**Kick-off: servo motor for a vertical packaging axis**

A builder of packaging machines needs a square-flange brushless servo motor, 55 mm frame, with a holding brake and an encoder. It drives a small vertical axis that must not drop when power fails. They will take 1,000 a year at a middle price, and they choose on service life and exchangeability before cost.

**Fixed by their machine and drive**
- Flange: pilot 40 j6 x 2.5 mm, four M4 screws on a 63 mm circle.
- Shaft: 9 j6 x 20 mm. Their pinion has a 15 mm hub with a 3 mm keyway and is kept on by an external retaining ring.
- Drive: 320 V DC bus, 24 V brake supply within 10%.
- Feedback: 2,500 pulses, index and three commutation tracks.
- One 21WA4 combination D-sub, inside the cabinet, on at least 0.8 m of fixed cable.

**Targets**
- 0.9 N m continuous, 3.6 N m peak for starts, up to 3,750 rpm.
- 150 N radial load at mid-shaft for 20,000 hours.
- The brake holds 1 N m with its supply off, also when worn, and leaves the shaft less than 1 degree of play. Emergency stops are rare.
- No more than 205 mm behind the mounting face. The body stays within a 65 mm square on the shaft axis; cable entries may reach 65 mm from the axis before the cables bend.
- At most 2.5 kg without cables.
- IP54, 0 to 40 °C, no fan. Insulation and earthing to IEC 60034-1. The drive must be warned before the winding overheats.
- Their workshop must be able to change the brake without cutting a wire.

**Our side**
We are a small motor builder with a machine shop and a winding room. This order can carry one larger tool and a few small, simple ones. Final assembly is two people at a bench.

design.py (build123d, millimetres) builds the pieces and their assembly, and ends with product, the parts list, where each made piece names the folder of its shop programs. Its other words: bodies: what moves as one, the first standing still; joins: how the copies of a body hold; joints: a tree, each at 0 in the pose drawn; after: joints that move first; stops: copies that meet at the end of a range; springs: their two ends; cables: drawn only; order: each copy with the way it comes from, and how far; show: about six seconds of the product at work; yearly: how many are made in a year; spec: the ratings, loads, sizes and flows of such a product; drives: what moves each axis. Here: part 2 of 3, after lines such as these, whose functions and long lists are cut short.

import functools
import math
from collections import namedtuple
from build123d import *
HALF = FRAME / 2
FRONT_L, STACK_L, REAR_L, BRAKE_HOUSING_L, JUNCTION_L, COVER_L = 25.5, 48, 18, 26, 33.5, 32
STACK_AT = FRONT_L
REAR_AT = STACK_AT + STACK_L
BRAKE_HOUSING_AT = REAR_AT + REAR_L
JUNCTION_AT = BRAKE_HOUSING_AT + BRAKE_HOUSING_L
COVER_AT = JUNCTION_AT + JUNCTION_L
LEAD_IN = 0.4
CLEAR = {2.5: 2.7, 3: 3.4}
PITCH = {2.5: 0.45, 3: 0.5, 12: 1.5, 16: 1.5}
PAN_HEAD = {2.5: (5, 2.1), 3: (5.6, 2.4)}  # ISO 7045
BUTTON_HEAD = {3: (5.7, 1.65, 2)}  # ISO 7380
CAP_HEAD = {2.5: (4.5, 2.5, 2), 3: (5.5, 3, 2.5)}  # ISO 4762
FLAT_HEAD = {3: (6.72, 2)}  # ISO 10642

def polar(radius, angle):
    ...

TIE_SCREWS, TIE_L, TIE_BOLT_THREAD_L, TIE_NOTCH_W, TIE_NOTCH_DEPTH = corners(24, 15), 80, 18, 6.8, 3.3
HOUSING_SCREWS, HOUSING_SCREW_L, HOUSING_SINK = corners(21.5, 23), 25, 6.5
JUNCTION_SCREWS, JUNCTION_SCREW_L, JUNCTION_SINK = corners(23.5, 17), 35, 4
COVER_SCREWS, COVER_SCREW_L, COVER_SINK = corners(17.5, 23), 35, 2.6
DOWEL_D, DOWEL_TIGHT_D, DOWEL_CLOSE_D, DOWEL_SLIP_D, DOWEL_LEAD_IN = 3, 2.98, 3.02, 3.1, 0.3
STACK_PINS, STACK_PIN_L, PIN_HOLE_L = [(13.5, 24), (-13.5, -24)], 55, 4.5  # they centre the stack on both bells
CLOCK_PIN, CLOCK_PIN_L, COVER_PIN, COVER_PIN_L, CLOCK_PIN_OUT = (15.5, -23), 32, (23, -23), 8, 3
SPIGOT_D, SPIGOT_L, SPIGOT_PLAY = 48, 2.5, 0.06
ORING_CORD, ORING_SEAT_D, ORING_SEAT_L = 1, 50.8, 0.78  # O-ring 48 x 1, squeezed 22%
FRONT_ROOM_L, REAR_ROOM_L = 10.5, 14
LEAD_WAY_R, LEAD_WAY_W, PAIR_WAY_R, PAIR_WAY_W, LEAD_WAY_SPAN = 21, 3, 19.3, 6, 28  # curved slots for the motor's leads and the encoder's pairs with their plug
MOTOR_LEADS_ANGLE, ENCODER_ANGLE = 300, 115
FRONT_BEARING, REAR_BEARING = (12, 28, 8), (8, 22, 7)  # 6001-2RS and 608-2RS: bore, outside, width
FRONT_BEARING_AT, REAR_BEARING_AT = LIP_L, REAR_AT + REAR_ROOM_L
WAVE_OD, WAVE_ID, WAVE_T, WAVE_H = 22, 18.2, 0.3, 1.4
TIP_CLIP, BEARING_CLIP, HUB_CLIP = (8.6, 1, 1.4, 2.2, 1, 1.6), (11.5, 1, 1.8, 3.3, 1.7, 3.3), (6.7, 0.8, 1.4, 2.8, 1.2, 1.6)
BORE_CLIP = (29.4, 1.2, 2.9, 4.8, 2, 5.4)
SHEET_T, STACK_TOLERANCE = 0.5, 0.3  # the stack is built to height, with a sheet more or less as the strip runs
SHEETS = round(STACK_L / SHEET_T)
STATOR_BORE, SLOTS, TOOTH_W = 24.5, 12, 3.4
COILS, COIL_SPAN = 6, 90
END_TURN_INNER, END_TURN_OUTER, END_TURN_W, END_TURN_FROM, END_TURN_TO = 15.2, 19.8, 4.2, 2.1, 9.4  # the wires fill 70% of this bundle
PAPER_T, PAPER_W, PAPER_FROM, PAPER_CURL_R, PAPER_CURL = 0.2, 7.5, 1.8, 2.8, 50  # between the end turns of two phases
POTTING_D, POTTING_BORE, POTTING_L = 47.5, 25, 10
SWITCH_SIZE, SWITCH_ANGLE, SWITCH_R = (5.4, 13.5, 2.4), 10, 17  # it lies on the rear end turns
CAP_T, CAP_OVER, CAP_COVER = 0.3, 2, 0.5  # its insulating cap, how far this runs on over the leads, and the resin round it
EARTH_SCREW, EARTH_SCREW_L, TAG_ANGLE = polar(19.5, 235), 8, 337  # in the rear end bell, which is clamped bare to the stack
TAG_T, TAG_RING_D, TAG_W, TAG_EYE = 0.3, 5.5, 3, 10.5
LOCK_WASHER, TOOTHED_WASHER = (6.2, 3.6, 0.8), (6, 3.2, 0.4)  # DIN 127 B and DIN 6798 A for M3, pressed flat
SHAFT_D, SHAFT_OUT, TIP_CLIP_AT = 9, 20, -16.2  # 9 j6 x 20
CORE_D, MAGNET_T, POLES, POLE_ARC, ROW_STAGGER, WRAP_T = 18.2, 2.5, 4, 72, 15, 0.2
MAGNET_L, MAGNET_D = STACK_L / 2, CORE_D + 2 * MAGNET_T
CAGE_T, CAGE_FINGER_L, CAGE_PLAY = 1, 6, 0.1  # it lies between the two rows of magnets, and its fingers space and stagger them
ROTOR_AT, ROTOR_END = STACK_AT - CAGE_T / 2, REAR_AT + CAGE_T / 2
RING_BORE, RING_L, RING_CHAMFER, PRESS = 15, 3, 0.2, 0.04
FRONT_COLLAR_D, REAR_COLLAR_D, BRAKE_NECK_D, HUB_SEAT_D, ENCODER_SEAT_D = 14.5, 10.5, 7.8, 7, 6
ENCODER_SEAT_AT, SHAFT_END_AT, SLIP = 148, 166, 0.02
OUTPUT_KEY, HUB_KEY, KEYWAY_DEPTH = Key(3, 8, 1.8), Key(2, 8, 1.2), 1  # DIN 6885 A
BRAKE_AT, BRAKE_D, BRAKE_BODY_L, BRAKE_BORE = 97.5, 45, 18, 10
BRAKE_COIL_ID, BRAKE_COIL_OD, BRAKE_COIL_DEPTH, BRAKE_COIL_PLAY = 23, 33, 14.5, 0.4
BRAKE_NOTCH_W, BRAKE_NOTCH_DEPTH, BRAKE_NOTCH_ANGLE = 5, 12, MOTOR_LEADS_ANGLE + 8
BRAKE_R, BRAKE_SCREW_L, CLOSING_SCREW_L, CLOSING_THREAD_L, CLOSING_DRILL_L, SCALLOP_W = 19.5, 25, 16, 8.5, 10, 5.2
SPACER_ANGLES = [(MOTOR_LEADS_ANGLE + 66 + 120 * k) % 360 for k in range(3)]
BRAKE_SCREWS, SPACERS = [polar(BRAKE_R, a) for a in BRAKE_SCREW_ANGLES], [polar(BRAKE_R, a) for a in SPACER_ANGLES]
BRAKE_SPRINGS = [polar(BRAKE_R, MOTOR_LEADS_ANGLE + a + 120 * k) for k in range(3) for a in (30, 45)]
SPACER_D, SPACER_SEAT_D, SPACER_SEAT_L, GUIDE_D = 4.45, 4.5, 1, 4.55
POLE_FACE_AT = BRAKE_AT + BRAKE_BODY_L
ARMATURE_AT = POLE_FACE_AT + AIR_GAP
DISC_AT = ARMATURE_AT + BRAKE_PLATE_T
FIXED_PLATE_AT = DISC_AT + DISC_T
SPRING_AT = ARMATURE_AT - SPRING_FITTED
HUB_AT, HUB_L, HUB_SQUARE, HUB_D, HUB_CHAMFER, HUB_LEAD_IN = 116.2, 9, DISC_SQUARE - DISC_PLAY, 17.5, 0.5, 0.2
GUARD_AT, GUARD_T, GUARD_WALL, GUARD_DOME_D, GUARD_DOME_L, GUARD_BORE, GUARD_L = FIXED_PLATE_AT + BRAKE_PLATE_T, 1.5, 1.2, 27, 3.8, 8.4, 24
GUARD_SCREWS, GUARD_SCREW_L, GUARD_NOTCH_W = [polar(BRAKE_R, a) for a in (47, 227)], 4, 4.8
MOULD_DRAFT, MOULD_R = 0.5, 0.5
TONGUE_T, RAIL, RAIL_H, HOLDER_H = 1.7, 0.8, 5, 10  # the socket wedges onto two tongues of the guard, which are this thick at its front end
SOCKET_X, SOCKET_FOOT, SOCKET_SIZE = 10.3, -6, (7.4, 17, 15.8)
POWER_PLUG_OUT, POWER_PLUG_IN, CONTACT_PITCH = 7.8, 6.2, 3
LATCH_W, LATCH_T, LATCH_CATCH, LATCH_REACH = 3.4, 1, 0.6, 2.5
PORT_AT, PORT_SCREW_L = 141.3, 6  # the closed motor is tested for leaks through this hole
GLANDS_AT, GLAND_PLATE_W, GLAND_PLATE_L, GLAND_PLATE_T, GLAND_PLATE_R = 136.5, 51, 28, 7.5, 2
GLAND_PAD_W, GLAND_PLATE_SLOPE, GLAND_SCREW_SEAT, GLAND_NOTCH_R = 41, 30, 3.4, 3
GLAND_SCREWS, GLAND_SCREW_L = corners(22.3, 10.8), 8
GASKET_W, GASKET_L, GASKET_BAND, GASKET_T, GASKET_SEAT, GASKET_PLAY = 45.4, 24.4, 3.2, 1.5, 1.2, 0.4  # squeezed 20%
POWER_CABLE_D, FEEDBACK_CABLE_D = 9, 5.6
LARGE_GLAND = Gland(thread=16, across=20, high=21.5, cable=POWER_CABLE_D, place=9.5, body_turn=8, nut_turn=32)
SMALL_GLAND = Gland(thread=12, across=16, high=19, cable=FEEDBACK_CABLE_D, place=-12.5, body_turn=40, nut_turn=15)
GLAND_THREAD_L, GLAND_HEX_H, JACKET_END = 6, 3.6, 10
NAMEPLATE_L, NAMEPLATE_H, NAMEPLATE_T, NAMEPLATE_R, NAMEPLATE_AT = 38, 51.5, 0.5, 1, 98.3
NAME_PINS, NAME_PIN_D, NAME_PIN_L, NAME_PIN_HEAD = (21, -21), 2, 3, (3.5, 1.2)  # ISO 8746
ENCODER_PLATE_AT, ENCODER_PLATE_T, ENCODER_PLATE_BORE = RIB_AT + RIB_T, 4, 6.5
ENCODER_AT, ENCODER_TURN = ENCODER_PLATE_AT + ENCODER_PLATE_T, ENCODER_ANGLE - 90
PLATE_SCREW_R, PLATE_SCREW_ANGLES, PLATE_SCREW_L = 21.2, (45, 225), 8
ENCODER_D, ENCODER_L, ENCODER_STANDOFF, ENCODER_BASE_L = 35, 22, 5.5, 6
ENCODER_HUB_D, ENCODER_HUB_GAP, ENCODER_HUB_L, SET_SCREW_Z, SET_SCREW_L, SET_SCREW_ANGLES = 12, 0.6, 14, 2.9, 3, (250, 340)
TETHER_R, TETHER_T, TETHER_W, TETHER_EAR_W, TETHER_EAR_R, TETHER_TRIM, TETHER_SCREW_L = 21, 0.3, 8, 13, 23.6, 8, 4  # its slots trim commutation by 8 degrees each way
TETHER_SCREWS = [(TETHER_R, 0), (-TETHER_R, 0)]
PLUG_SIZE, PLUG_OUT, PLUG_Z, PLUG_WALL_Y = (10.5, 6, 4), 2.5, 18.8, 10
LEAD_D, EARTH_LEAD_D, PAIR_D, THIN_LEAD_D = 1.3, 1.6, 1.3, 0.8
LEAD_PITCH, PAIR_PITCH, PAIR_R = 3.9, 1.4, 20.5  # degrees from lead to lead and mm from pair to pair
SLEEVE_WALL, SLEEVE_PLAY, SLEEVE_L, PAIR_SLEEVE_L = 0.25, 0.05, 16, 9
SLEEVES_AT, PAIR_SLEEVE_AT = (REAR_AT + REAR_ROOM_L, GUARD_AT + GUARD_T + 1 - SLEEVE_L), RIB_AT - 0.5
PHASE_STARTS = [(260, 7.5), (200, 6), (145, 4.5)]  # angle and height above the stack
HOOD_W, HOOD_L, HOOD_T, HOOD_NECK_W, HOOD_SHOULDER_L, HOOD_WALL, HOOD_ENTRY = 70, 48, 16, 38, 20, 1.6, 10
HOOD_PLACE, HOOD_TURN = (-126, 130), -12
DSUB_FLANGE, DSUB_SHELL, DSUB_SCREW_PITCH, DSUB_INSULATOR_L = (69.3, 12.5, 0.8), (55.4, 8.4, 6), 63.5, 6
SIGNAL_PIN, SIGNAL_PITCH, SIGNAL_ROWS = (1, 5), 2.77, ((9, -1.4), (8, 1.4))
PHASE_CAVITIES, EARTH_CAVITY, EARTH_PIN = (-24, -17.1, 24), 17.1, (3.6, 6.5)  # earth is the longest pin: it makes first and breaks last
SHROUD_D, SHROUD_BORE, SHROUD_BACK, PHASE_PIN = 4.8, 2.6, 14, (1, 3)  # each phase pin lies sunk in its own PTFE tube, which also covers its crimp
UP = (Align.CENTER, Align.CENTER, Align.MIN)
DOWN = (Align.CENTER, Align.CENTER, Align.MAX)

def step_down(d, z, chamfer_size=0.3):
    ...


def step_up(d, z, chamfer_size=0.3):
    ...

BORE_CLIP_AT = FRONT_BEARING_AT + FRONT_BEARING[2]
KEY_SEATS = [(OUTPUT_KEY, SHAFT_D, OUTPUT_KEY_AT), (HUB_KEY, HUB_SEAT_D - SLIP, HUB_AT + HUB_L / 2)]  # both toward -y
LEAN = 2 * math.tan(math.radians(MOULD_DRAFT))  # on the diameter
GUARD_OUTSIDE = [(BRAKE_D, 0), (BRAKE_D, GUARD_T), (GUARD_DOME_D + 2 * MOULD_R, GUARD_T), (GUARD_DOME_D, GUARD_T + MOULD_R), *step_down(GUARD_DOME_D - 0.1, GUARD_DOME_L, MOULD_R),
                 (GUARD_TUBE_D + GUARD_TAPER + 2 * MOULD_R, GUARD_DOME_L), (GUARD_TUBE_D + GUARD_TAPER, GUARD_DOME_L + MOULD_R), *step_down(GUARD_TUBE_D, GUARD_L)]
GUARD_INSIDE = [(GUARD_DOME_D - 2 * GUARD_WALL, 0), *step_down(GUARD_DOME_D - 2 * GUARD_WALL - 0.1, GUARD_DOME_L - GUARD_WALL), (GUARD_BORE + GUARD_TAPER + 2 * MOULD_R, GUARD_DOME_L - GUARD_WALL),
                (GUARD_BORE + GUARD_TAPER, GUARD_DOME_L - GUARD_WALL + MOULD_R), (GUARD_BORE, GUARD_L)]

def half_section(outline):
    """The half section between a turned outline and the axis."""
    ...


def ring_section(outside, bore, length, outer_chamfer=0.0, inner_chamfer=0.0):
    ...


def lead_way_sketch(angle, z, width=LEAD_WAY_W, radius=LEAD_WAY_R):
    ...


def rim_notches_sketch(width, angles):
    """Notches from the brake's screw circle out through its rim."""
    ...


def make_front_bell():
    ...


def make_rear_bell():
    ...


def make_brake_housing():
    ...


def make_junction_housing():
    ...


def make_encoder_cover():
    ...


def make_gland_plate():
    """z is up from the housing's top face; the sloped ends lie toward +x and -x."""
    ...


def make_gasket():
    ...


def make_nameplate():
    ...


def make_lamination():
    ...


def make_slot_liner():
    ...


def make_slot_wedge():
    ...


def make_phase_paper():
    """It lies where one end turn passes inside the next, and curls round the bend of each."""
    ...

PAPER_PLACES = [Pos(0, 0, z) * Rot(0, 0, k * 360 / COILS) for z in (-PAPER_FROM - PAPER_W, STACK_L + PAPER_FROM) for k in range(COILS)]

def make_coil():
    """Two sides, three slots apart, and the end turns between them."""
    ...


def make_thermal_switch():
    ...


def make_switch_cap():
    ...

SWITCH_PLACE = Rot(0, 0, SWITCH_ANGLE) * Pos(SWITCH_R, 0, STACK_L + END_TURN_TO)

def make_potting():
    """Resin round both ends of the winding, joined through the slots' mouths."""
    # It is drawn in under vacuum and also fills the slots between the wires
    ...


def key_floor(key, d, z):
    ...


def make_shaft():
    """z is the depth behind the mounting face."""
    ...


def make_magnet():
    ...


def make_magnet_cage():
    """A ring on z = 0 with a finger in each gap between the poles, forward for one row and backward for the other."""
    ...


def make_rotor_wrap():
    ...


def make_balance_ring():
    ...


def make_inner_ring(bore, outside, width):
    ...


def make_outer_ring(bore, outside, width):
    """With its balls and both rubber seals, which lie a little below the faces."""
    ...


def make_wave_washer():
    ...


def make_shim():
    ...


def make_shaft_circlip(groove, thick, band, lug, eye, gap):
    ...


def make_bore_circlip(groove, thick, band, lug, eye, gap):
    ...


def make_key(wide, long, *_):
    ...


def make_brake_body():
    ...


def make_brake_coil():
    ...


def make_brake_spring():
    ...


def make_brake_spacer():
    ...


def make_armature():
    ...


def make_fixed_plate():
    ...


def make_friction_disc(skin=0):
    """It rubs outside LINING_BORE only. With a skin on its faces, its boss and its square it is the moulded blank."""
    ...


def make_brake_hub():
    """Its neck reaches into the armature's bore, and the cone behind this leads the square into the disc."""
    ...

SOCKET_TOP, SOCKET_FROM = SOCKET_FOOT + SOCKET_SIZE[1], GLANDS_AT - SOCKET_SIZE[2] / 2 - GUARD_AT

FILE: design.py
def make_lead_guard():
    """It closes the back of the brake, sheathes the shaft up to the junction housing's rib and holds the power socket under the opening."""
    wall_x, end = SOCKET_X + SOCKET_SIZE[0] / 2 + RAIL + 0.2, SOCKET_FROM + SOCKET_SIZE[2]
    with BuildPart() as guard:
        revolve(half_section(GUARD_OUTSIDE), Axis.Z)
        with BuildSketch(Plane.XY.offset(GUARD_T)):  # the wall that stiffens the outer tongue
            with Locations((wall_x + GUARD_T / 2, 0)):
                SlotOverall(HOLDER_H, GUARD_T, rotation=90)
        extrude(amount=end - GUARD_T, taper=MOULD_DRAFT)
        with BuildSketch(Plane.XY.offset(GUARD_T)):  # a web from the tube to that wall; the socket's slot leaves the two tongues of it
            Rectangle(wall_x + GUARD_T / 2, TONGUE_T + LEAN * (SOCKET_FROM - GUARD_T), align=(Align.MIN, Align.CENTER))
        extrude(amount=end - GUARD_T, taper=MOULD_DRAFT)
        with BuildSketch(Plane.XY.offset(SOCKET_FROM)):
            with Locations((SOCKET_X, 0)):
                Rectangle(SOCKET_SIZE[0] + 0.1, HOLDER_H)
        extrude(amount=SOCKET_SIZE[2], taper=-MOULD_DRAFT, mode=Mode.SUBTRACT)
        revolve(half_section(GUARD_INSIDE), Axis.Z, mode=Mode.SUBTRACT)
        extrude(rim_notches_sketch(GUARD_NOTCH_W, SPACER_ANGLES), amount=GUARD_T, mode=Mode.SUBTRACT)  # the closing screws' heads centre and clock it
        extrude(lead_way_sketch(MOTOR_LEADS_ANGLE, 0, 2 * LEAD_WAY_W, LEAD_WAY_R + LEAD_WAY_W / 2), amount=GUARD_T, mode=Mode.SUBTRACT)
        with Locations(*GUARD_SCREWS):
            Hole(CLEAR[2.5] / 2)
    return guard.part


def plug_nose_sketch(play):
    """Seen from above, at the socket's mouth; one bevelled corner keys it."""
    with BuildSketch(Plane.XZ.offset(-SOCKET_TOP)) as nose:
        Rectangle(SOCKET_SIZE[0] - 1.4 + 2 * play, SOCKET_SIZE[2] - 1.4 + 2 * play)
        chamfer(nose.vertices().group_by(Axis.X)[-1].sort_by(Axis.Y)[-1], 1)
    return nose.sketch


def make_power_socket():
    wide, high, long = SOCKET_SIZE
    with BuildPart() as socket:
        with Locations((0, SOCKET_FOOT + high / 2)):
            Box(wide, high, long)
        Box(wide + 2 * RAIL, RAIL_H, long)
        with BuildSketch(Plane.XY.offset(-long / 2)):  # grooves for the guard's tongues
            with GridLocations(wide + 2 * RAIL, 0, 2, 1):
                Rectangle(2 * RAIL, TONGUE_T - PRESS)
        extrude(amount=long, taper=MOULD_DRAFT, mode=Mode.SUBTRACT)
        extrude(plug_nose_sketch(0.02), amount=POWER_PLUG_IN, mode=Mode.SUBTRACT)
        with BuildSketch():  # the ramp that the plug's latch rides over
            Polygon((-wide / 2, SOCKET_TOP), (-wide / 2 - LATCH_CATCH, SOCKET_TOP - LATCH_REACH), (-wide / 2, SOCKET_TOP - LATCH_REACH), align=None)
        extrude(amount=LATCH_W / 2, both=True)
    return socket.part


def make_power_plug():
    wide, _, long = SOCKET_SIZE
    side, hook, top = -wide / 2, SOCKET_TOP - LATCH_REACH, SOCKET_TOP + POWER_PLUG_OUT
    under = side - LATCH_CATCH - 0.1
    with BuildPart() as plug:
        with Locations((0, SOCKET_TOP + POWER_PLUG_OUT / 2)):
            Box(wide, POWER_PLUG_OUT, long)
        extrude(plug_nose_sketch(0), amount=POWER_PLUG_IN)
        with BuildSketch():  # its latch lies toward the middle of the opening
            Polygon((side, top), (under - LATCH_T, top), (under - LATCH_T, hook - 1.5), (under, hook - 1.5), (side - 0.1, hook), (under, hook), (under, top - 1.5), (side, top - 1.5), align=None)
        extrude(amount=LATCH_W / 2, both=True)
    return plug.part


# ================================================================ encoder
def make_encoder_plate():
    with BuildPart() as plate:
        revolve(ring_section(SPIGOT_D - SPIGOT_PLAY, ENCODER_PLATE_BORE, ENCODER_PLATE_T, LEAD_IN, 0.3), Axis.Z)
        with Locations(*[polar(PLATE_SCREW_R, a) for a in PLATE_SCREW_ANGLES]):
            Hole(CLEAR[2.5] / 2)
        with Locations(*TETHER_SCREWS):
            Hole(2.5 / 2)
        extrude(lead_way_sketch(90, 0, PAIR_WAY_W, PAIR_WAY_R), amount=ENCODER_PLATE_T, mode=Mode.SUBTRACT)
    return plate.part


def make_encoder_body():
    """A bearing housing and its cap, with the keyed socket in a step at the back. z = 0 is the face that the tether lies on."""
    seam = ENCODER_STANDOFF + ENCODER_BASE_L
    with BuildPart() as body:
        revolve(half_section([*step_up(ENCODER_D, ENCODER_STANDOFF), *step_down(ENCODER_D, seam, 0.2), (ENCODER_D, seam + 0.2), *step_down(ENCODER_D, ENCODER_L, 0.8)]), Axis.Z)
        Cylinder(ENCODER_HUB_D / 2 + 0.05, ENCODER_HUB_GAP + ENCODER_HUB_L + 0.05, align=UP, mode=Mode.SUBTRACT)
        with Locations((0, PLUG_WALL_Y, PLUG_Z - PLUG_SIZE[2] / 2 - 1)):
            Box(ENCODER_D, ENCODER_D, ENCODER_L, align=(Align.CENTER, Align.MIN, Align.MIN), mode=Mode.SUBTRACT)
        with Locations((0, PLUG_WALL_Y, PLUG_Z)):
            Box(PLUG_SIZE[0], 2 * (PLUG_SIZE[1] - PLUG_OUT), PLUG_SIZE[2] - PRESS, mode=Mode.SUBTRACT)
            with Locations((PLUG_SIZE[0] / 2 - 1, 0, PLUG_SIZE[2] / 2)):  # keyway
                Box(1, 2 * (PLUG_SIZE[1] - PLUG_OUT), 0.5, mode=Mode.SUBTRACT)
    return body.part


def make_encoder_tether():
    """A spring sheet on the body's front, with two legs down to slotted ears."""
    leg, top = ENCODER_D / 2, ENCODER_STANDOFF - TETHER_T
    with BuildPart() as tether:
        with BuildSketch(Plane.XY.offset(top)):
            Circle(leg - 3)
            Rectangle(2 * leg, TETHER_W)
            Circle(ENCODER_HUB_D / 2 + 2, mode=Mode.SUBTRACT)
        extrude(amount=TETHER_T)
        with GridLocations(2 * leg + TETHER_T, 0, 2, 1):
            Box(TETHER_T, TETHER_W, ENCODER_STANDOFF, align=UP)
        with BuildSketch():
            Circle(TETHER_EAR_R)
            Rectangle(2 * TETHER_EAR_R + 1, TETHER_EAR_W, mode=Mode.INTERSECT)
            Rectangle(2 * leg, TETHER_EAR_W, mode=Mode.SUBTRACT)
            for angle in (0, 180):
                with BuildLine(mode=Mode.PRIVATE):
                    arc = CenterArc((0, 0), TETHER_R, angle - TETHER_TRIM, 2 * TETHER_TRIM)
                SlotArc(arc, CLEAR[2.5], mode=Mode.SUBTRACT)
        extrude(amount=TETHER_T)
    return tether.part


def make_encoder_hub():
    with BuildPart() as hub:
        with Locations((0, 0, ENCODER_HUB_GAP)):
            Cylinder(ENCODER_HUB_D / 2, ENCODER_HUB_L, align=UP)
        Hole(ENCODER_SEAT_D / 2)
        with Locations(*[Rot(0, 0, a) * Pos(0, 0, SET_SCREW_Z) * Rot(0, 90, 0) for a in SET_SCREW_ANGLES]):
            Cylinder(3 / 2, ENCODER_HUB_D, align=UP, mode=Mode.SUBTRACT)
    return hub.part


def make_encoder_plug():
    with BuildPart() as plug:
        Box(*PLUG_SIZE)
        with Locations((PLUG_SIZE[0] / 2 - 1, 0, PLUG_SIZE[2] / 2)):  # key
            Box(0.9, PLUG_SIZE[1], 0.4)
    return plug.part


# ================================================================ standard parts
def make_pan_screw(d, length):
    across, high = PAN_HEAD[d]
    with BuildPart() as screw:
        Cylinder(across / 2, high, align=UP)
        fillet(screw.edges().sort_by(Axis.Z)[-1], 0.55 * high)
        Cylinder(d / 2, length, align=DOWN)
        chamfer(screw.edges().sort_by(Axis.Z)[0], 0.12 * d)
        with BuildSketch(Plane.XZ, Plane.YZ):  # cross recess
            Polygon((-0.55 * d, high), (-0.15 * d, 0.3 * high), (0.15 * d, 0.3 * high), (0.55 * d, high), align=None)
        extrude(amount=0.11 * d, both=True, mode=Mode.SUBTRACT)
    return screw.part


def make_cap_screw(d, length):
    across, high, key = CAP_HEAD[d]
    with BuildPart() as screw:
        Cylinder(across / 2, high, align=UP)
        chamfer(screw.edges().sort_by(Axis.Z)[-1], 0.08 * d)
        Cylinder(d / 2, length, align=DOWN)
        chamfer(screw.edges().sort_by(Axis.Z)[0], 0.12 * d)
        with BuildSketch(Plane.XY.offset(high)):
            RegularPolygon(key / 2, 6, major_radius=False)
        extrude(amount=-0.55 * high, mode=Mode.SUBTRACT)
    return screw.part


def make_button_screw(d, length):
    across, high, key = BUTTON_HEAD[d]
    with BuildPart() as screw:
        Cylinder(across / 2, high, align=UP)
        fillet(screw.edges().sort_by(Axis.Z)[-1], 0.85 * high)
        Cylinder(d / 2, length, align=DOWN)
        chamfer(screw.edges().sort_by(Axis.Z)[0], 0.12 * d)
        with BuildSketch(Plane.XY.offset(high)):
            RegularPolygon(key / 2, 6, major_radius=False)
        extrude(amount=-0.6 * high, mode=Mode.SUBTRACT)
    return screw.part


def make_name_pin():
    """A grooved pin with a round head, as driven."""
    across, high = NAME_PIN_HEAD
    with BuildPart() as pin:
        revolve(half_section([*step_up(NAME_PIN_D + PRESS, -NAME_PIN_L), (NAME_PIN_D + PRESS, 0)]), Axis.Z)
        with BuildSketch(Plane.XZ):
            with BuildLine():
                TangentArc((0, high), (across / 2, 0), tangent=(1, 0))
                Polyline((across / 2, 0), (0, 0), (0, high))
            make_face()
        revolve(axis=Axis.Z)
    return pin.part


def make_flat_screw(d, length):
    across, key = FLAT_HEAD[d]
    with BuildPart() as screw:
        revolve(half_section([*step_up(d, -length), (d, (d - across) / 2), (across, 0)]), Axis.Z)
        with BuildSketch():
            RegularPolygon(key / 2, 6, major_radius=False)
        extrude(amount=-0.55 * key, mode=Mode.SUBTRACT)
    return screw.part


def make_lock_washer():
    with BuildPart() as washer:
        revolve(ring_section(*LOCK_WASHER), Axis.Z, 355)
    return washer.part


def make_toothed_washer():
    outside, bore, thick = TOOTHED_WASHER
    with BuildPart() as washer:
        revolve(ring_section(outside, bore, thick), Axis.Z)
        with PolarLocations(outside / 2, 9):
            Box(1.4, 0.3, thick, align=UP, mode=Mode.SUBTRACT)
    return washer.part


def make_set_screw(d, length):
    with BuildPart() as screw:
        Cylinder(d / 2, length, align=DOWN)
        chamfer(screw.edges().sort_by(Axis.Z)[0], 0.12 * d)
        with BuildSketch():
            RegularPolygon(d / 4, 6, major_radius=False)
        extrude(amount=-0.4 * length, mode=Mode.SUBTRACT)
    return screw.part


def make_dowel(length):
    with BuildPart() as pin:
        Cylinder(DOWEL_D / 2, length, align=UP)
        chamfer(pin.edges().filter_by(GeomType.CIRCLE), 0.3)
    return pin.part


def make_oring():
    with BuildPart() as ring:
        Torus((SPIGOT_D + ORING_CORD) / 2, ORING_CORD / 2)
    return ring.part


def make_earth_tag():
    with BuildPart() as tag:
        with BuildSketch():
            Circle(TAG_RING_D / 2)
            with Locations((TAG_EYE / 2, 0)):
                SlotCenterToCenter(TAG_EYE, TAG_W)
            Circle(3.2 / 2, mode=Mode.SUBTRACT)
            with Locations((TAG_EYE, 0)):
                Circle(1.4 / 2, mode=Mode.SUBTRACT)
        extrude(amount=TAG_T)
    return tag.part


def make_sleeve(width, radius, length):
    """It lies flattened in a curved slot and keeps the leads off the slot's edges."""
    with BuildPart() as sleeve:
        with BuildSketch():
            add(lead_way_sketch(0, 0, width - SLEEVE_PLAY, radius))
            add(lead_way_sketch(0, 0, width - SLEEVE_PLAY - 2 * SLEEVE_WALL, radius), mode=Mode.SUBTRACT)
        extrude(amount=length)
    return sleeve.part


def hexagon_sketch(across, z):
    with BuildSketch(Plane.XY.offset(z)) as hexagon:
        RegularPolygon(across / 2, 6, major_radius=False)
        Circle(0.555 * across, mode=Mode.INTERSECT)
    return hexagon.sketch


def make_gland_body(thread, across, high, cable, *_):
    with BuildPart() as body:
        extrude(hexagon_sketch(across, 0), amount=GLAND_HEX_H)
        revolve(half_section([*step_up(thread, -GLAND_THREAD_L, 0.7), (thread, 1), (across - 3, 1), (across - 3, 0.65 * high)]), Axis.Z)
        Hole(cable / 2 + 0.8)
        with Locations((0, 0, GLAND_HEX_H + 2)):  # the seal's pocket
            Cylinder(cable / 2 + 2.5, high, align=UP, mode=Mode.SUBTRACT)
    return body.part


def make_gland_seal(thread, across, high, cable, *_):
    with BuildPart() as seal:
        revolve(half_section([(cable + 5, GLAND_HEX_H + 2), (cable + 5, high - 2), (cable + 2.8, high - 2), (cable + 2.8, high + 0.3), (cable + 1.6, high + 0.9)]), Axis.Z)
        Hole(cable / 2)
    return seal.part


def make_gland_nut(thread, across, high, cable, *_):
    with BuildPart() as nut:
        with Locations((0, 0, GLAND_HEX_H + 1)):
            Cylinder(across / 2 - 0.2, high - GLAND_HEX_H - 1, align=UP)
        fillet(nut.edges().sort_by(Axis.Z)[-1], 0.17 * across)
        extrude(hexagon_sketch(across, 0.4 * high), amount=0.2 * high)
        revolve(half_section([(across - 3, 0), (across - 3, 0.7 * high), (cable + 5, high - 2), (cable + 2.8, high - 2), (cable + 2.8, high)]), Axis.Z, mode=Mode.SUBTRACT)
    return nut.part


HOOD_ENTRIES = [(-HOOD_ENTRY, POWER_CABLE_D), (HOOD_ENTRY, FEEDBACK_CABLE_D)]
HOOD_SCREWS = [(HOOD_SHOULDER_L - 3, -HOOD_W / 2 + 10), (HOOD_SHOULDER_L - 3, HOOD_W / 2 - 10), (HOOD_L - 7, 1)]


def hood_sketch(inset):
    w, neck = HOOD_W / 2 - inset, HOOD_NECK_W / 2 - inset
    with BuildSketch() as outline:
        Polygon((inset, -w), (HOOD_SHOULDER_L, -w), (HOOD_L - 10, -neck), (HOOD_L - inset, -neck), (HOOD_L - inset, neck), (HOOD_L - 10, neck), (HOOD_SHOULDER_L, w), (inset, w), align=None)
        fillet(outline.vertices(), 3 - inset)
    return outline.sketch


def make_hood():
    """The mating face lies at x = 0, the cables leave toward +x."""
    with BuildPart() as hood:
        extrude(hood_sketch(0), amount=HOOD_T / 2, both=True)
        fillet(hood.faces().filter_by(Plane.XY).edges(), 1.2)
        extrude(hood_sketch(HOOD_WALL), amount=HOOD_T / 2 - HOOD_WALL, both=True, mode=Mode.SUBTRACT)
        Box(2 * HOOD_WALL, DSUB_SHELL[0], DSUB_SHELL[1], mode=Mode.SUBTRACT)
        for y, d in HOOD_ENTRIES:
            with Locations(Location((HOOD_L - HOOD_WALL, y, 0), (0, 90, 0))):
                Cylinder(d / 2 + 1.2, HOOD_WALL + 2, align=UP)
                Cylinder(d / 2, HOOD_WALL + 2, align=UP, mode=Mode.SUBTRACT)
        with Locations(*[(x, y, HOOD_T / 2) for x, y in HOOD_SCREWS]):  # the sunk heads of its own screws
            Cylinder(2.6, 1, align=DOWN, mode=Mode.SUBTRACT)
            Cylinder(2, 1.2, align=DOWN)
        with BuildSketch(Plane.XY.offset(HOOD_T / 2)):  # grip grooves
            with Locations((HOOD_SHOULDER_L / 2 - 2, 0)):
                with GridLocations(3, 0, 3, 1):
                    SlotOverall(HOOD_NECK_W, 1.2, rotation=90)
        extrude(amount=-0.5, mode=Mode.SUBTRACT)
    return hood.part


def make_dsub():
    face = Plane.YZ.offset(-DSUB_FLANGE[2])
    with BuildPart() as plug:
        with BuildSketch(Plane.YZ):
            RectangleRounded(*DSUB_FLANGE[:2], 1)
        extrude(amount=-DSUB_FLANGE[2])
        with BuildSketch(face) as shell:
            Trapezoid(DSUB_SHELL[0], DSUB_SHELL[1], 80)
            fillet(shell.vertices(), 2)
            offset(amount=-0.5, mode=Mode.SUBTRACT)
            with GridLocations(DSUB_SCREW_PITCH, 0, 2, 1):
                Circle(1.4)
        extrude(amount=-DSUB_SHELL[2])
        with BuildSketch(face):
            for count, z in SIGNAL_ROWS:
                with Locations((0, z)):
                    with GridLocations(SIGNAL_PITCH, 0, count, 1):
                        Circle(SIGNAL_PIN[0] / 2)
        extrude(amount=-SIGNAL_PIN[1])
        with BuildSketch(face):
            with Locations((EARTH_CAVITY, 0)):
                Circle(EARTH_PIN[0] / 2)
        extrude(amount=-EARTH_PIN[1])
        Box(DSUB_INSULATOR_L, *DSUB_SHELL[:2], align=(Align.MIN, Align.CENTER, Align.CENTER))
        with BuildSketch(face):
            with Locations(*[(y, 0) for y in PHASE_CAVITIES]):
                Circle(SHROUD_D / 2)
        extrude(amount=SHROUD_BACK, mode=Mode.SUBTRACT)
    return plug.part


def make_phase_contact():
    """A high-voltage contact of size 8; z = 0 is the plug's face, and it mates toward +z."""
    with BuildPart() as contact:
        with Locations((0, 0, DSUB_SHELL[2])):
            Cylinder(SHROUD_D / 2, DSUB_SHELL[2] + SHROUD_BACK, align=DOWN)
        Cylinder(SHROUD_BORE / 2, DSUB_SHELL[2], align=UP, mode=Mode.SUBTRACT)
        Cylinder(PHASE_PIN[0] / 2, PHASE_PIN[1], align=UP)
    return contact.part


# ================================================================ places
MOTOR = Location(Plane((0, 0, HALF), x_dir=(0, -1, 0), z_dir=(-1, 0, 0)))
FORWARD = Rot(180, 0, 0)
HOOD = Pos(*HOOD_PLACE, HOOD_T / 2) * Rot(0, 0, HOOD_TURN)


def at(depth, place=(0, 0), turn=0):
    return MOTOR * Pos(*place, depth) * Rot(0, 0, turn)


def in_encoder(depth, place=(0, 0)):
    return at(depth, turn=ENCODER_TURN) * Pos(*place, 0)


def on_top(height, place=(0, 0), turn=0):
    return at(GLANDS_AT, (0, HALF)) * Rot(-90, 0, 0) * Pos(*place, height) * Rot(0, 0, turn)


def on_gland(gland, turn):
    return on_top(GLAND_PLATE_T, (gland.place, 0), turn)


TAG_PLACE = at(REAR_AT + REAR_ROOM_L - TOOTHED_WASHER[2], EARTH_SCREW, TAG_ANGLE) * FORWARD
PLUG_Y = PLUG_WALL_Y + PLUG_OUT - PLUG_SIZE[1] / 2

if __name__ == "__main__":
    lamination, liner, wedge, coil, magnet = make_lamination(), make_slot_liner(), make_slot_wedge(), make_coil(), make_magnet()
    balance_ring, spring, spacer, oring, paper = make_balance_ring(), make_brake_spring(), make_brake_spacer(), make_oring(), make_phase_paper()
    stack_pin, tie_screw, cover_screw = make_dowel(STACK_PIN_L), make_pan_screw(3, TIE_L), make_pan_screw(3, COVER_SCREW_L)
    housing_screw, junction_screw, brake_screw = make_cap_screw(3, HOUSING_SCREW_L), make_cap_screw(3, JUNCTION_SCREW_L), make_cap_screw(2.5, BRAKE_SCREW_L)
    gland_screw, plate_screw, tether_screw = make_pan_screw(2.5, GLAND_SCREW_L), make_pan_screw(2.5, PLATE_SCREW_L), make_pan_screw(2.5, TETHER_SCREW_L)
    closing_screw, guard_screw, set_screw = make_cap_screw(2.5, CLOSING_SCREW_L), make_pan_screw(2.5, GUARD_SCREW_L), make_set_screw(3, SET_SCREW_L)
    sleeve, name_pin, phase_contact, ring_middle = make_sleeve(LEAD_WAY_W, LEAD_WAY_R, SLEEVE_L), make_name_pin(), make_phase_contact(), ORING_SEAT_L / 2
    assembly = Compound(children=[
        at(0) * make_front_bell(),  # Front end bell-1
        *[at(STACK_AT + k * SHEET_T) * lamination for k in range(SHEETS)],  # Lamination
        *[at(STACK_AT + (STACK_L - STACK_PIN_L) / 2, p) * stack_pin for p in STACK_PINS],  # Stack pin
        *[at(STACK_AT, turn=k * 360 / SLOTS) * liner for k in range(SLOTS)],  # Slot liner
        *[at(STACK_AT, turn=k * 360 / SLOTS) * wedge for k in range(SLOTS)],  # Slot wedge
        *[at(STACK_AT, turn=k * 360 / COILS) * coil for k in range(COILS)],  # Stator coil
        *[at(STACK_AT) * place * paper for place in PAPER_PLACES],  # Phase paper
        at(STACK_AT) * SWITCH_PLACE * make_thermal_switch(),  # Thermal switch-1
        at(STACK_AT) * SWITCH_PLACE * make_switch_cap(),  # Switch cap-1
        at(STACK_AT) * make_potting(),  # Potting-1
        at(REAR_AT) * make_rear_bell(),  # Rear end bell-1
        *[at(TIE_NOTCH_DEPTH, p) * FORWARD * tie_screw for p in TIE_SCREWS],  # Tie screw
        at(0) * make_shaft(),  # Rotor shaft-1
        at(ROTOR_AT + MAGNET_L) * make_magnet_cage(),  # Magnet cage-1
        *[at(ROTOR_AT + row * (MAGNET_L + CAGE_T), turn=k * 360 / POLES + row * ROW_STAGGER) * magnet for row in range(2) for k in range(POLES)],  # Rotor magnet
        at(ROTOR_AT) * make_rotor_wrap(),  # Rotor wrap-1
        *[at(depth) * balance_ring for depth in (ROTOR_AT - RING_L, ROTOR_END)],  # Balance ring
        MOTOR * key_floor(*KEY_SEATS[0]).location * make_key(*OUTPUT_KEY),  # Output key-1
        at(FRONT_BEARING_AT) * make_inner_ring(*FRONT_BEARING),  # Front bearing inner-1
        at(FRONT_BEARING_AT) * make_outer_ring(*FRONT_BEARING),  # Front bearing outer-1
        at(REAR_BEARING_AT) * make_inner_ring(*REAR_BEARING),  # Rear bearing inner-1
        at(REAR_BEARING_AT) * make_outer_ring(*REAR_BEARING),  # Rear bearing outer-1
        at(REAR_BEARING_AT + REAR_BEARING[2]) * make_wave_washer(),  # Wave spring-1
        at(REAR_BEARING_AT + REAR_BEARING[2] + WAVE_H) * make_shim(),  # Bearing shim-1
        at(BORE_CLIP_AT) * make_bore_circlip(*BORE_CLIP),  # Bore circlip-1
        at(FRONT_BEARING_AT - BEARING_CLIP[1]) * make_shaft_circlip(*BEARING_CLIP),  # Bearing circlip-1
        at(TIP_CLIP_AT) * make_shaft_circlip(*TIP_CLIP),  # Tip circlip-1
        at(BRAKE_AT) * make_brake_body(),  # Brake body-1
        at(POLE_FACE_AT - BRAKE_COIL_DEPTH) * make_brake_coil(),  # Brake coil-1
        *[at(SPRING_AT, p) * spring for p in BRAKE_SPRINGS],  # Brake spring
        *[at(POLE_FACE_AT - SPACER_SEAT_L, p) * spacer for p in SPACERS],  # Brake spacer
        at(ARMATURE_AT) * make_armature(),  # Brake armature-1
        at(DISC_AT) * make_friction_disc(),  # Friction disc-1
        at(FIXED_PLATE_AT) * make_fixed_plate(),  # Brake plate-1
        *[at(GUARD_AT, p) * closing_screw for p in SPACERS],  # Brake closing screw
        *[at(POLE_FACE_AT, p) * brake_screw for p in BRAKE_SCREWS],  # Brake screw
        MOTOR * key_floor(*KEY_SEATS[1]).location * make_key(*HUB_KEY),  # Hub key-1
        at(HUB_AT, turn=-90) * make_brake_hub(),  # Brake hub-1
        at(HUB_AT + HUB_L) * make_shaft_circlip(*HUB_CLIP),  # Hub circlip-1
        at(GUARD_AT) * make_lead_guard(),  # Lead guard-1
        *[at(GUARD_AT + GUARD_T, p) * guard_screw for p in GUARD_SCREWS],  # Guard screw
        at(GLANDS_AT, (SOCKET_X, 0)) * make_power_socket(),  # Power socket-1

        at(GLANDS_AT, (SOCKET_X, 0)) * make_power_plug(),  # Power plug-1
        at(BRAKE_HOUSING_AT) * make_brake_housing(),  # Brake housing-1
        at(BRAKE_HOUSING_AT - CLOCK_PIN_OUT, CLOCK_PIN) * make_dowel(CLOCK_PIN_L),  # Housing dowel-1
        *[at(depth) * oring for depth in (STACK_AT - ring_middle, REAR_AT + ring_middle, BRAKE_HOUSING_AT + ring_middle, JUNCTION_AT - ring_middle, COVER_AT + ring_middle)],  # Housing O-ring
        at(JUNCTION_AT) * make_junction_housing(),  # Junction housing-1
        *[at(JUNCTION_AT - HOUSING_SINK, p) * housing_screw for p in HOUSING_SCREWS],  # Housing screw
        *[at(COVER_AT - JUNCTION_SINK, p) * junction_screw for p in JUNCTION_SCREWS],  # Junction screw
        TAG_PLACE * Pos(0, 0, -TOOTHED_WASHER[2]) * make_toothed_washer(),  # Earth toothed washer-1
        TAG_PLACE * make_earth_tag(),  # Earth tag-1
        TAG_PLACE * Pos(0, 0, TAG_T) * make_lock_washer(),  # Earth washer-1
        TAG_PLACE * Pos(0, 0, TAG_T + LOCK_WASHER[2]) * make_button_screw(3, EARTH_SCREW_L),  # Earth screw-1
        at(PORT_AT, (-HALF, 0)) * Rot(0, -90, 0) * make_flat_screw(3, PORT_SCREW_L),  # Access screw-1
        *[at(depth, turn=MOTOR_LEADS_ANGLE) * sleeve for depth in SLEEVES_AT],  # Lead sleeve
        at(PAIR_SLEEVE_AT, turn=ENCODER_ANGLE) * make_sleeve(PAIR_WAY_W, PAIR_WAY_R, PAIR_SLEEVE_L),  # Pair sleeve-1
        in_encoder(ENCODER_PLATE_AT) * make_encoder_plate(),  # Encoder plate-1
        *[in_encoder(ENCODER_AT, polar(PLATE_SCREW_R, a)) * plate_screw for a in PLATE_SCREW_ANGLES],  # Encoder plate screw
        in_encoder(ENCODER_AT) * make_encoder_body(),  # Encoder body-1
        in_encoder(ENCODER_AT) * make_encoder_tether(),  # Encoder tether-1
        in_encoder(ENCODER_AT) * make_encoder_hub(),  # Encoder hub-1
        *[at(ENCODER_AT + SET_SCREW_Z, turn=ENCODER_TURN + a) * Pos((ENCODER_SEAT_D - SLIP) / 2 + SET_SCREW_L, 0) * Rot(0, 90, 0) * set_screw for a in SET_SCREW_ANGLES],  # Hub set screw
        *[in_encoder(ENCODER_AT + TETHER_T, p) * tether_screw for p in TETHER_SCREWS],  # Encoder screw
        in_encoder(ENCODER_AT + PLUG_Z, (0, PLUG_Y)) * make_encoder_plug(),  # Encoder plug-1
        at(COVER_AT) * make_encoder_cover(),  # Encoder cover-1
        at(COVER_AT - CLOCK_PIN_OUT, COVER_PIN) * make_dowel(COVER_PIN_L),  # Cover dowel-1
        *[at(COVER_AT + COVER_L - COVER_SINK, p) * cover_screw for p in COVER_SCREWS],  # Cover screw
        on_top(0) * make_gland_plate(),  # Gland plate-1
        on_top(GASKET_SEAT - GASKET_T) * make_gasket(),  # Gland plate gasket-1
        *[on_top(GLAND_SCREW_SEAT, p) * gland_screw for p in GLAND_SCREWS],  # Gland plate screw
        on_gland(LARGE_GLAND, LARGE_GLAND.body_turn) * make_gland_body(*LARGE_GLAND),  # Large gland body-1
        on_gland(LARGE_GLAND, 0) * make_gland_seal(*LARGE_GLAND),  # Large gland seal-1
        on_gland(LARGE_GLAND, LARGE_GLAND.nut_turn) * make_gland_nut(*LARGE_GLAND),  # Large gland nut-1
        on_gland(SMALL_GLAND, SMALL_GLAND.body_turn) * make_gland_body(*SMALL_GLAND),  # Small gland body-1
        on_gland(SMALL_GLAND, 0) * make_gland_seal(*SMALL_GLAND),  # Small gland seal-1
        on_gland(SMALL_GLAND, SMALL_GLAND.nut_turn) * make_gland_nut(*SMALL_GLAND),  # Small gland nut-1
        at(NAMEPLATE_AT, (HALF, 0)) * Rot(0, 90, 0) * make_nameplate(),  # Nameplate-1
        *[at(NAMEPLATE_AT, (HALF + NAMEPLATE_T, y)) * Rot(0, 90, 0) * name_pin for y in NAME_PINS],  # Nameplate pin
        HOOD * make_hood(),  # Connector hood-1
        HOOD * make_dsub(),  # Connector insert-1
        *[HOOD * Pos(-DSUB_FLANGE[2], y, 0) * Rot(0, -90, 0) * phase_contact for y in PHASE_CAVITIES],  # Connector phase contact
    ])


# ================================================================ cables
def point(place):
    return [round(c, 2) for c in place.position]


def cable(d, finish, way, first=None, last=None):
    """A cable on the frame through these points; between its ends it heads from the point before to the point after."""
    spots = [Vector(*p) for p in way]
    runs = [(b - a).normalized() for a, b in zip(spots, spots[1:])]
    heads = [Vector(*first) if first else runs[0], *[a + b for a, b in zip(runs, runs[1:])], Vector(*last) if last else runs[-1]]
    return {"d": d, "finish": finish, "through": [["frame", list(p), [round(c, 3) for c in h.normalized()]] for p, h in zip(way, heads)]}


def outer_cable(gland, finish, loops, entry):
    rise = [point(on_gland(gland, 0) * Pos(0, 0, z)) for z in (JACKET_END, gland.high - 4, gland.high + 1)]
    into_hood = [point(HOOD * Pos(x, entry, 0)) for x in (HOOD_L + 10, HOOD_L + 2, HOOD_L - 6, DSUB_INSULATOR_L)]
    run = cable(gland.cable, finish, rise + loops + into_hood)
    run["through"][2][2] = [0, 0, 1]
    return run


POWER_LOOPS = [(-123, -1, 96), (-80, 4, 94), (-39, 10, 91), (-4, 13, 85), (19, 13, 72), (31, 17, 55), (32, 25, 33), (23, 31, 14), (5, 34, 5), (-25, 35, 5), (-70, 39, 5), (-128, 55, 5), (-175, 78, 11),
               (-192, 89, 43), (-180, 85, 77), (-152, 73, 105), (-113, 67, 119), (-71, 65, 119), (-26, 64, 108), (12, 64, 96), (41, 60, 76), (51, 62, 54), (44, 71, 26), (26, 77, 9), (3, 78, 5), (-28, 89, 5)]
FEEDBACK_LOOPS = [(-127, 17, 96), (-94, 18, 96), (-48, 21, 94), (-11, 24, 92), (13, 26, 81), (30, 29, 64), (34, 36, 45), (26, 48, 22), (8, 58, 5), (-15, 58, 3), (-64, 67, 3), (-131, 86, 3), (-193, 122, 3),
                  (-237, 145, 12), (-260, 160, 27), (-254, 168, 43), (-228, 171, 50), (-181, 163, 48), (-114, 133, 40), (-69, 113, 32), (-33, 93, 24), (-14, 88, 16), (-18, 96, 7), (-45, 112, 6)]
CABLES = [
    outer_cable(LARGE_GLAND, "#9c9da1 plastic", POWER_LOOPS, -HOOD_ENTRY),
    outer_cable(SMALL_GLAND, "black rubber", FEEDBACK_LOOPS, HOOD_ENTRY),
]


def lead(d, finish, way, first=None, last=None):
    """A lead through points (x, y, depth) of the motor."""
    turn = lambda v: v and (-v[2], -v[0], v[1])
    return cable(d, finish, [point(at(depth, (x, y))) for x, y, depth in way], turn(first), turn(last))


UPWARD = (0, 1, 0)
GLAND_FOOT, GLAND_GRIP = HALF + GLAND_PLATE_T - GLAND_THREAD_L, HALF + GLAND_PLATE_T + JACKET_END


def into_gland(gland, offset):
    return [(gland.place + offset[0], height, GLANDS_AT + offset[1]) for height in (GLAND_FOOT - 1, GLAND_FOOT + 3, GLAND_GRIP)]


# The power plug's contacts as (row, column) for earth, U, V, W, the thermal switch and the brake: earth and two empty ways part the phases from the 24 V circuits
CONTACTS = [(-1, 0), (-1, 2), (1, 2), (1, 1), (-1, -1), (1, -1), (-1, -2), (1, -2)]
CORE_RING = 2.3  # the cores lie on this radius in the large gland
CORE_ANGLES = (180, 112, 67, 15, 225, 330, 258, 294)
PAIR_LAY = [(0, 0) if a is None else polar(PAIR_PITCH, a) for a in (180, 120, 240, None, 300, 60, 0)]  # six pairs round one in the small gland


def contact(k):
    row, column = CONTACTS[k]
    return SOCKET_X + row * CONTACT_PITCH / 2, GLANDS_AT + column * CONTACT_PITCH


def lead_size(k):
    return LEAD_D if k else EARTH_LEAD_D


def lead_angle(k):
    return MOTOR_LEADS_ANGLE + (k - 3.5) * LEAD_PITCH


def in_sleeve(which, k):
    return [(*polar(LEAD_WAY_R, lead_angle(k)), SLEEVES_AT[which] + z) for z in (2, 4, SLEEVE_L - 2, SLEEVE_L)]


def to_socket(k):
    """Through the second sleeve and up into the socket's foot."""
    (x, depth), (x0, y0, start) = contact(k), in_sleeve(1, k)[-1]
    bend = min(depth - start, SOCKET_FOOT - y0 - 2)
    sag = bend * (1 - math.sqrt(0.5))
    return in_sleeve(1, k) + [(x0 + (x - x0) / 6, y0 + sag + 1, depth - sag), (x, SOCKET_FOOT - 1.5, depth), (x, SOCKET_FOOT, depth)]


def round_the_winding(d, start, end, height):
    count = math.ceil(abs(end - start) / 12)
    return [(*polar(END_TURN_OUTER + (END_TURN_W + d) / 2, start + (end - start) * k / count), REAR_AT + height) for k in range(count + 1)]


def coil_link(start, end, height):
    return lead(THIN_LEAD_D, "#d8c8a0 plastic", round_the_winding(THIN_LEAD_D, start, end, height))


def earth_way():
    eye = (MOTOR.inverse() * TAG_PLACE * Pos(TAG_EYE, 0, TAG_T + EARTH_LEAD_D / 2)).position
    return [tuple(eye), (*polar(LEAD_WAY_R - 0.3, lead_angle(1) - 12), eye.Z - 0.2), (*polar(LEAD_WAY_R, lead_angle(1) - 4), eye.Z + 0.6)]


def phase_way(k):
    start, height = PHASE_STARTS[k - 1]
    return round_the_winding(LEAD_D, start, lead_angle(k + 1) - 10, height) + [(*polar(END_TURN_OUTER + (END_TURN_W + LEAD_D) / 2, lead_angle(k + 1) - 1), REAR_AT + POTTING_L)]


def switch_way(k):
    side, height = 2 * (k - 4) - 1, REAR_AT + END_TURN_TO + CAP_T + SWITCH_SIZE[2] / 2
    in_cap = [(SWITCH_PLACE * Pos(side, -SWITCH_SIZE[1] / 2 - y, 0)).position for y in (0, CAP_OVER + 1)]
    return [(p.X, p.Y, height) for p in in_cap] + [(*polar(LEAD_WAY_R - 0.7 + 0.7 * side, lead_angle(k + 1) + 6), height + 0.7)]


def brake_way(k):
    depth = POLE_FACE_AT - BRAKE_NOTCH_DEPTH + 1.5
    across = (k - 6.5) * LEAD_D
    spot = lambda r: (Rot(0, 0, BRAKE_NOTCH_ANGLE) * Pos(r, across + 0.6)).position
    return [(spot(r).X, spot(r).Y, z) for r, z in (((BRAKE_COIL_OD - BRAKE_COIL_PLAY) / 2, depth), (LEAD_WAY_R - 1.4, depth + 1.6))]


def motor_lead(k):
    """Earth, phases and thermal switch come through the rear end bell; the brake's two leads join them between the sleeves."""
    if k >= 6:
        way = brake_way(k)
    else:
        way = (earth_way() if k == 0 else phase_way(k) if k <= 3 else switch_way(k)) + in_sleeve(0, k + 1)
        way.append((*polar(LEAD_WAY_R, lead_angle(k)), SLEEVES_AT[1] - 1.5))
    return lead(lead_size(k), LEAD_COLOURS[k], way + to_socket(k), last=UPWARD)


def power_core(k):
    (x, depth), top = contact(k), SOCKET_TOP + POWER_PLUG_OUT
    return lead(lead_size(k), LEAD_COLOURS[k], [(x, top, depth), (x, top + 1.5, depth)] + into_gland(LARGE_GLAND, polar(CORE_RING, CORE_ANGLES[k])), UPWARD, UPWARD)


def encoder_pair(k, finish):
    x, mouth, plug_at = PAIR_PITCH * (k - 3), PLUG_WALL_Y + PLUG_OUT, ENCODER_AT + PLUG_Z
    out = math.sqrt(PAIR_R**2 - x**2)
    places = ((mouth, plug_at), (out - 1.5, plug_at - 1.5), (out, plug_at - 6), (out, ENCODER_AT + 1), (out, PAIR_SLEEVE_AT))
    way = [point(in_encoder(depth, (x, y))) for y, depth in places]
    rest = [point(at(depth, (x, y))) for x, y, depth in into_gland(SMALL_GLAND, PAIR_LAY[k])]
    shares = (math.sqrt(0.5), 1 - math.sqrt(0.5), 1 - math.sqrt(0.5))  # a quarter turn from the sleeve up into the gland
    bend = [round(a + share * (b - a), 2) for a, b, share in zip(way[-1], rest[0], shares)]
    run = cable(PAIR_D, finish, way + [bend] + rest, first=from_encoder(90), last=ABOVE)
    run["through"][len(way) - 1][2], run["through"][len(way) + 1][2] = FRONT, ABOVE
    return run


def from_encoder(angle):
    """The way out from the axis at this angle of the encoder."""
    x, y = polar(1, ENCODER_TURN + angle)
    return [0, -x, y]


LEAD_COLOURS = ("#6fae2c plastic", "#1c1c1c plastic", "#c0281e plastic", "#2450b0 plastic", "#e8e8e8 plastic", "#e8e8e8 plastic", "#e07a1c plastic", "#6b4226 plastic")
PAIR_COLOURS = ("#c0281e plastic", "#e07a1c plastic", "#e0c81c plastic", "#2c9040 plastic", "#2450b0 plastic", "#7a3ca0 plastic", "#6b4226 plastic")


# ================================================================ product
def copies(name, count):
    return [f"{name}-{k + 1}" for k in range(count)]


def made(folder, material, finish, **more):
    return {"folder": folder, "material": material, "finish": finish, **more}


def bought(name, material, finish, grams, **more):
    return {"bought": name, "material": material, "finish": finish, "grams": grams, **more}


def gland_pieces(size, gland, grams):
    name = f"brass cable gland M{gland.thread} x 1.5, {gland.across} across flats, with O-ring, IP68"
    thread = {"male": True, "d": gland.thread, "pitch": PITCH[gland.thread], "from": [0, 0, 0], "to": [0, 0, -GLAND_THREAD_L]}
    return {f"{size} gland body": bought(name, "brass", "nickel-plated", grams[0], threads=[thread]),
            f"{size} gland seal": bought(name, "rubber", "black rubber", grams[1]),
            f"{size} gland nut": bought(name, "brass", "nickel-plated", grams[2])}


def steps(*names, way, travel):
    return [{"put": name if isinstance(name, list) else [name], "from": way, "travel": travel} for name in names]


def in_place(how, *names):
    return [{"put": [name], "in_place": how} for name in names]


# Paint goes on the outside only. Joint faces, bores, threads and the stack's two end faces stay bare, so the screws clamp all housings to the earthed rear end bell, metal on metal.
HOUSING = ("aluminium 6061-T6", "#232323 paint")
FRONT, BACK, ABOVE, BELOW, NEAR, FAR = [1, 0, 0], [-1, 0, 0], [0, 0, 1], [0, 0, -1], [0, -1, 0], [0, 1, 0]
AXIS = {"at": [0, 0, HALF], "axis": FRONT}
LAMINATIONS, STATOR_COILS, MAGNETS = copies("Lamination", SHEETS), copies("Stator coil", COILS), copies("Rotor magnet", 2 * POLES)
LINERS, WEDGES, PAPERS = copies("Slot liner", SLOTS), copies("Slot wedge", SLOTS), copies("Phase paper", 2 * COILS)
CONNECTOR = "combination D-sub plug 21WA4: three PTFE-shrouded high-voltage contacts 2.8 kV 6 A, a leading earth contact and 17 signal contacts, in an earthed metallised hood with two clamped cable entries"
CONNECTOR_PARTS = ["Connector hood-1", "Connector insert-1", *copies("Connector phase contact", 3)]
ENCODER = "hollow-shaft optical encoder 35 x 22, bore 6, closed, with its own bearings and spring tether, 2500 lines, index and 4-pole commutation, 5 V RS-422, 120 C"
POWER_PLUG = "wire-to-wire connector, 2 x 5 ways at 3 mm, keyed and latched, 600 V 8.5 A 125 C"
SWITCH = "bimetal thermal switch 155 C, 13.5 x 5.4 x 2.4, opens when hot, 250 V 2 A, in a double insulating cap, 4 kV"
SET_SCREW_THREADS = [{"male": False, "d": 3, "pitch": PITCH[3], "from": [*polar(ENCODER_HUB_D / 2, a), SET_SCREW_Z], "to": [*polar(ENCODER_SEAT_D / 2 - 0.4, a), SET_SCREW_Z]} for a in SET_SCREW_ANGLES]

product = {
    "name": "Brushless servo motor, 55 mm frame, with brake and encoder",
    "yearly": 1000,
    "pieces": {
        "Front end bell": made("front_bell", *HOUSING, inside="aluminium"),  # its mounting face is masked and stays bare too
        "Rear end bell": made("rear_bell", *HOUSING, inside="aluminium"),
        "Brake housing": made("brake_housing", *HOUSING, inside="aluminium"),
        "Junction housing": made("junction_housing", *HOUSING, inside="aluminium"),
        "Encoder cover": made("encoder_cover", *HOUSING, inside="aluminium"),
        "Gland plate": made("gland_plate", *HOUSING),
        "Gland plate gasket": made("gasket", "rubber NBR", "black rubber"),
        "Nameplate": made("nameplate", "aluminium 1050-H14", "aluminium"),
        "Nameplate pin": bought(f"grooved pin {NAME_PIN_D} x {NAME_PIN_L}, round head, steel, ISO 8746", "mild steel", "zinc steel", 0.13),
        "Lamination": made("lamination", "electrical steel M400-50A", HOUSING[1], inside="steel"),
        "Slot liner": made("slot_liner", "PET", "#e8dcb8 plastic"),  # polyester and aramid laminate of class F
        "Slot wedge": made("slot_wedge", "PET", "#e8dcb8 plastic"),  # the same laminate, thicker
        "Phase paper": bought(f"aramid insulating paper tape {PAPER_W} x {PAPER_T}, class H, cut 14 long", "aramid paper", "#e8dcb8 plastic", 0.02),
        "Stator coil": bought("enamelled copper wire 0.375 mm, class 200, wound to a motor stator coil of 150 turns, 1.4 A", "copper", "copper", 27),
        "Potting": bought("filled epoxy potting resin, class H", "epoxy", "#7a2e22 plastic", 30),
        "Thermal switch": bought(SWITCH, "steel", "steel", 0.5),
        "Switch cap": bought(SWITCH, "aramid paper", "white plastic", 0.1),
        "Rotor shaft": made("rotor_shaft", "steel C45", "bright steel"),
        "Output key": bought("parallel key DIN6885 A 3 x 3 x 8, steel C45", "steel C45", "bright steel", 0.52),
        # The magnets run at 140 C when the thermal switch opens; there this grade bears about 750 kA/m, and peak current puts 640 on the pole edges
        "Rotor magnet": bought("NdFeB N42UH arc magnet for a motor rotor, 180 C, 23.2 x 18.2 x 24, 72 degrees", "neodymium", "nickel-plated", 5.8),
        "Magnet cage": made("magnet_cage", "PPS-GF40", "#4a3c2c plastic"),
        "Rotor wrap": bought("glass fibre banding tape with resin, 0.2 mm", "glass fibre", "#c9b66a plastic", 1.3),
        "Balance ring": made("balance_ring", "brass C360", "brass"),
        "Front bearing inner": {"bought": "BEARING 6001"},  # both bearings are ordered 2RS, with contact seals
        "Front bearing outer": {"bought": "BEARING 6001", "finish": "blackened steel"},
        "Rear bearing inner": {"bought": "BEARING 608"},
        "Rear bearing outer": {"bought": "BEARING 608"},
        "Wave spring": bought("wave spring washer for bearing 608, overlap type, 22 x 18.2 x 0.3, 35 N", "spring steel", "bright steel", 0.28, flexible=True),
        "Bearing shim": bought("shim ring DIN 988 16 x 22 x 0.3", "steel", "bright steel", 0.4),
        "Bore circlip": bought("bore circlip DIN 472 28 x 1.2, groove 29.4 x 1.3", "spring steel", "blackened spring steel", 1.8),
        "Bearing circlip": bought("shaft circlip DIN 471 12 x 1, groove 11.5 x 1.1", "spring steel", "blackened spring steel", 0.5),
        "Tip circlip": bought("shaft circlip DIN 471 9 x 1, groove 8.6 x 1.1", "spring steel", "bright steel", 0.35),
        "Hub circlip": bought("shaft circlip DIN 471 7 x 0.8, groove 6.7 x 0.9", "spring steel", "blackened spring steel", 0.2),
        "Hub key": bought("parallel key DIN6885 A 2 x 2 x 8, steel C45", "steel C45", "bright steel", 0.24),
        "Brake body": made("brake_body", "free-cutting steel 11SMnPb30", "zinc steel"),
        "Brake coil": bought("potted brake coil 24 V DC 10.1 W, 32.6 x 23.4 x 14", "copper", "copper", 31),
        "Brake spring": made("brake_spring", "spring steel", "bright steel"),
        "Brake spacer": made("brake_spacer", "free-cutting steel 11SMnPb30", "blackened steel"),
        "Brake armature": made("brake_armature", "mild steel S235", "blackened steel"),
        "Brake plate": made("brake_plate", "mild steel S235", "blackened steel"),
        "Friction disc": made("friction_disc", "bakelite", "#5a4630 plastic"),  # asbestos-free moulded brake lining, aramid fibre in phenolic resin, static friction 0.4
        "Brake hub": made("brake_hub", "steel C45", "blackened steel"),
        "Lead guard": made("lead_guard", "PBT-GF30 V0", "black plastic"),
        "Power socket": bought(POWER_PLUG, "PA6", "#e8e0c8 plastic", 1.8),  # a high-temperature polyamide
        "Power plug": bought(POWER_PLUG, "PA6", "#e8e0c8 plastic", 1.5),
        "Encoder plate": made("encoder_plate", "aluminium 6061-T6", "aluminium"),
        "Encoder body": bought(ENCODER, "aluminium", "black plastic", 34),
        "Encoder tether": bought(ENCODER, "spring steel", "bright steel", 2),
        "Encoder hub": bought(ENCODER, "brass", "brass", 9, threads=SET_SCREW_THREADS),
        "Encoder plug": bought("crimp plug, 2 x 7 ways at 1.25 mm, keyed, 125 C", "PA6", "white plastic", 0.3),
        "Housing O-ring": {"bought": f"ORING {SPIGOT_D}x{ORING_CORD}", "material": "rubber FKM"},
        "Stack pin": {"bought": f"ISO2338 3x{STACK_PIN_L}"},
        "Housing dowel": {"bought": f"ISO2338 3x{CLOCK_PIN_L}"},
        "Cover dowel": {"bought": f"ISO2338 3x{COVER_PIN_L}"},
        # Every screw but the earth screw goes in with medium thread lock, which also seals the access screw; it is listed as no join
        "Tie screw": bought(f"motor through-bolt M3 x {TIE_L}, cross-recessed pan head, thread {TIE_BOLT_THREAD_L} long", "steel", "zinc steel", 4.8,
                            threads=[{"male": True, "d": 3, "pitch": PITCH[3], "from": [0, 0, TIE_BOLT_THREAD_L - TIE_L], "to": [0, 0, -TIE_L]}]),
        "Housing screw": {"bought": f"ISO4762 M3x{HOUSING_SCREW_L}"},
        "Junction screw": {"bought": f"ISO4762 M3x{JUNCTION_SCREW_L}"},
        "Cover screw": {"bought": f"ISO7045 M3x{COVER_SCREW_L}", "finish": "blackened steel"},
        "Brake screw": {"bought": f"ISO4762 M2.5x{BRAKE_SCREW_L}"},
        "Brake closing screw": {"bought": f"ISO4762 M2.5x{CLOSING_SCREW_L}"},
        "Guard screw": {"bought": f"ISO7045 M2.5x{GUARD_SCREW_L}"},
        "Gland plate screw": {"bought": f"ISO7045 M2.5x{GLAND_SCREW_L}", "finish": "blackened steel"},
        "Encoder plate screw": {"bought": f"ISO7045 M2.5x{PLATE_SCREW_L}"},
        "Encoder screw": {"bought": f"ISO7045 M2.5x{TETHER_SCREW_L}"},
        "Earth screw": {"bought": f"ISO7380 M3x{EARTH_SCREW_L}", "finish": "zinc steel"},
        "Hub set screw": {"bought": f"ISO4026 M3x{SET_SCREW_L}"},
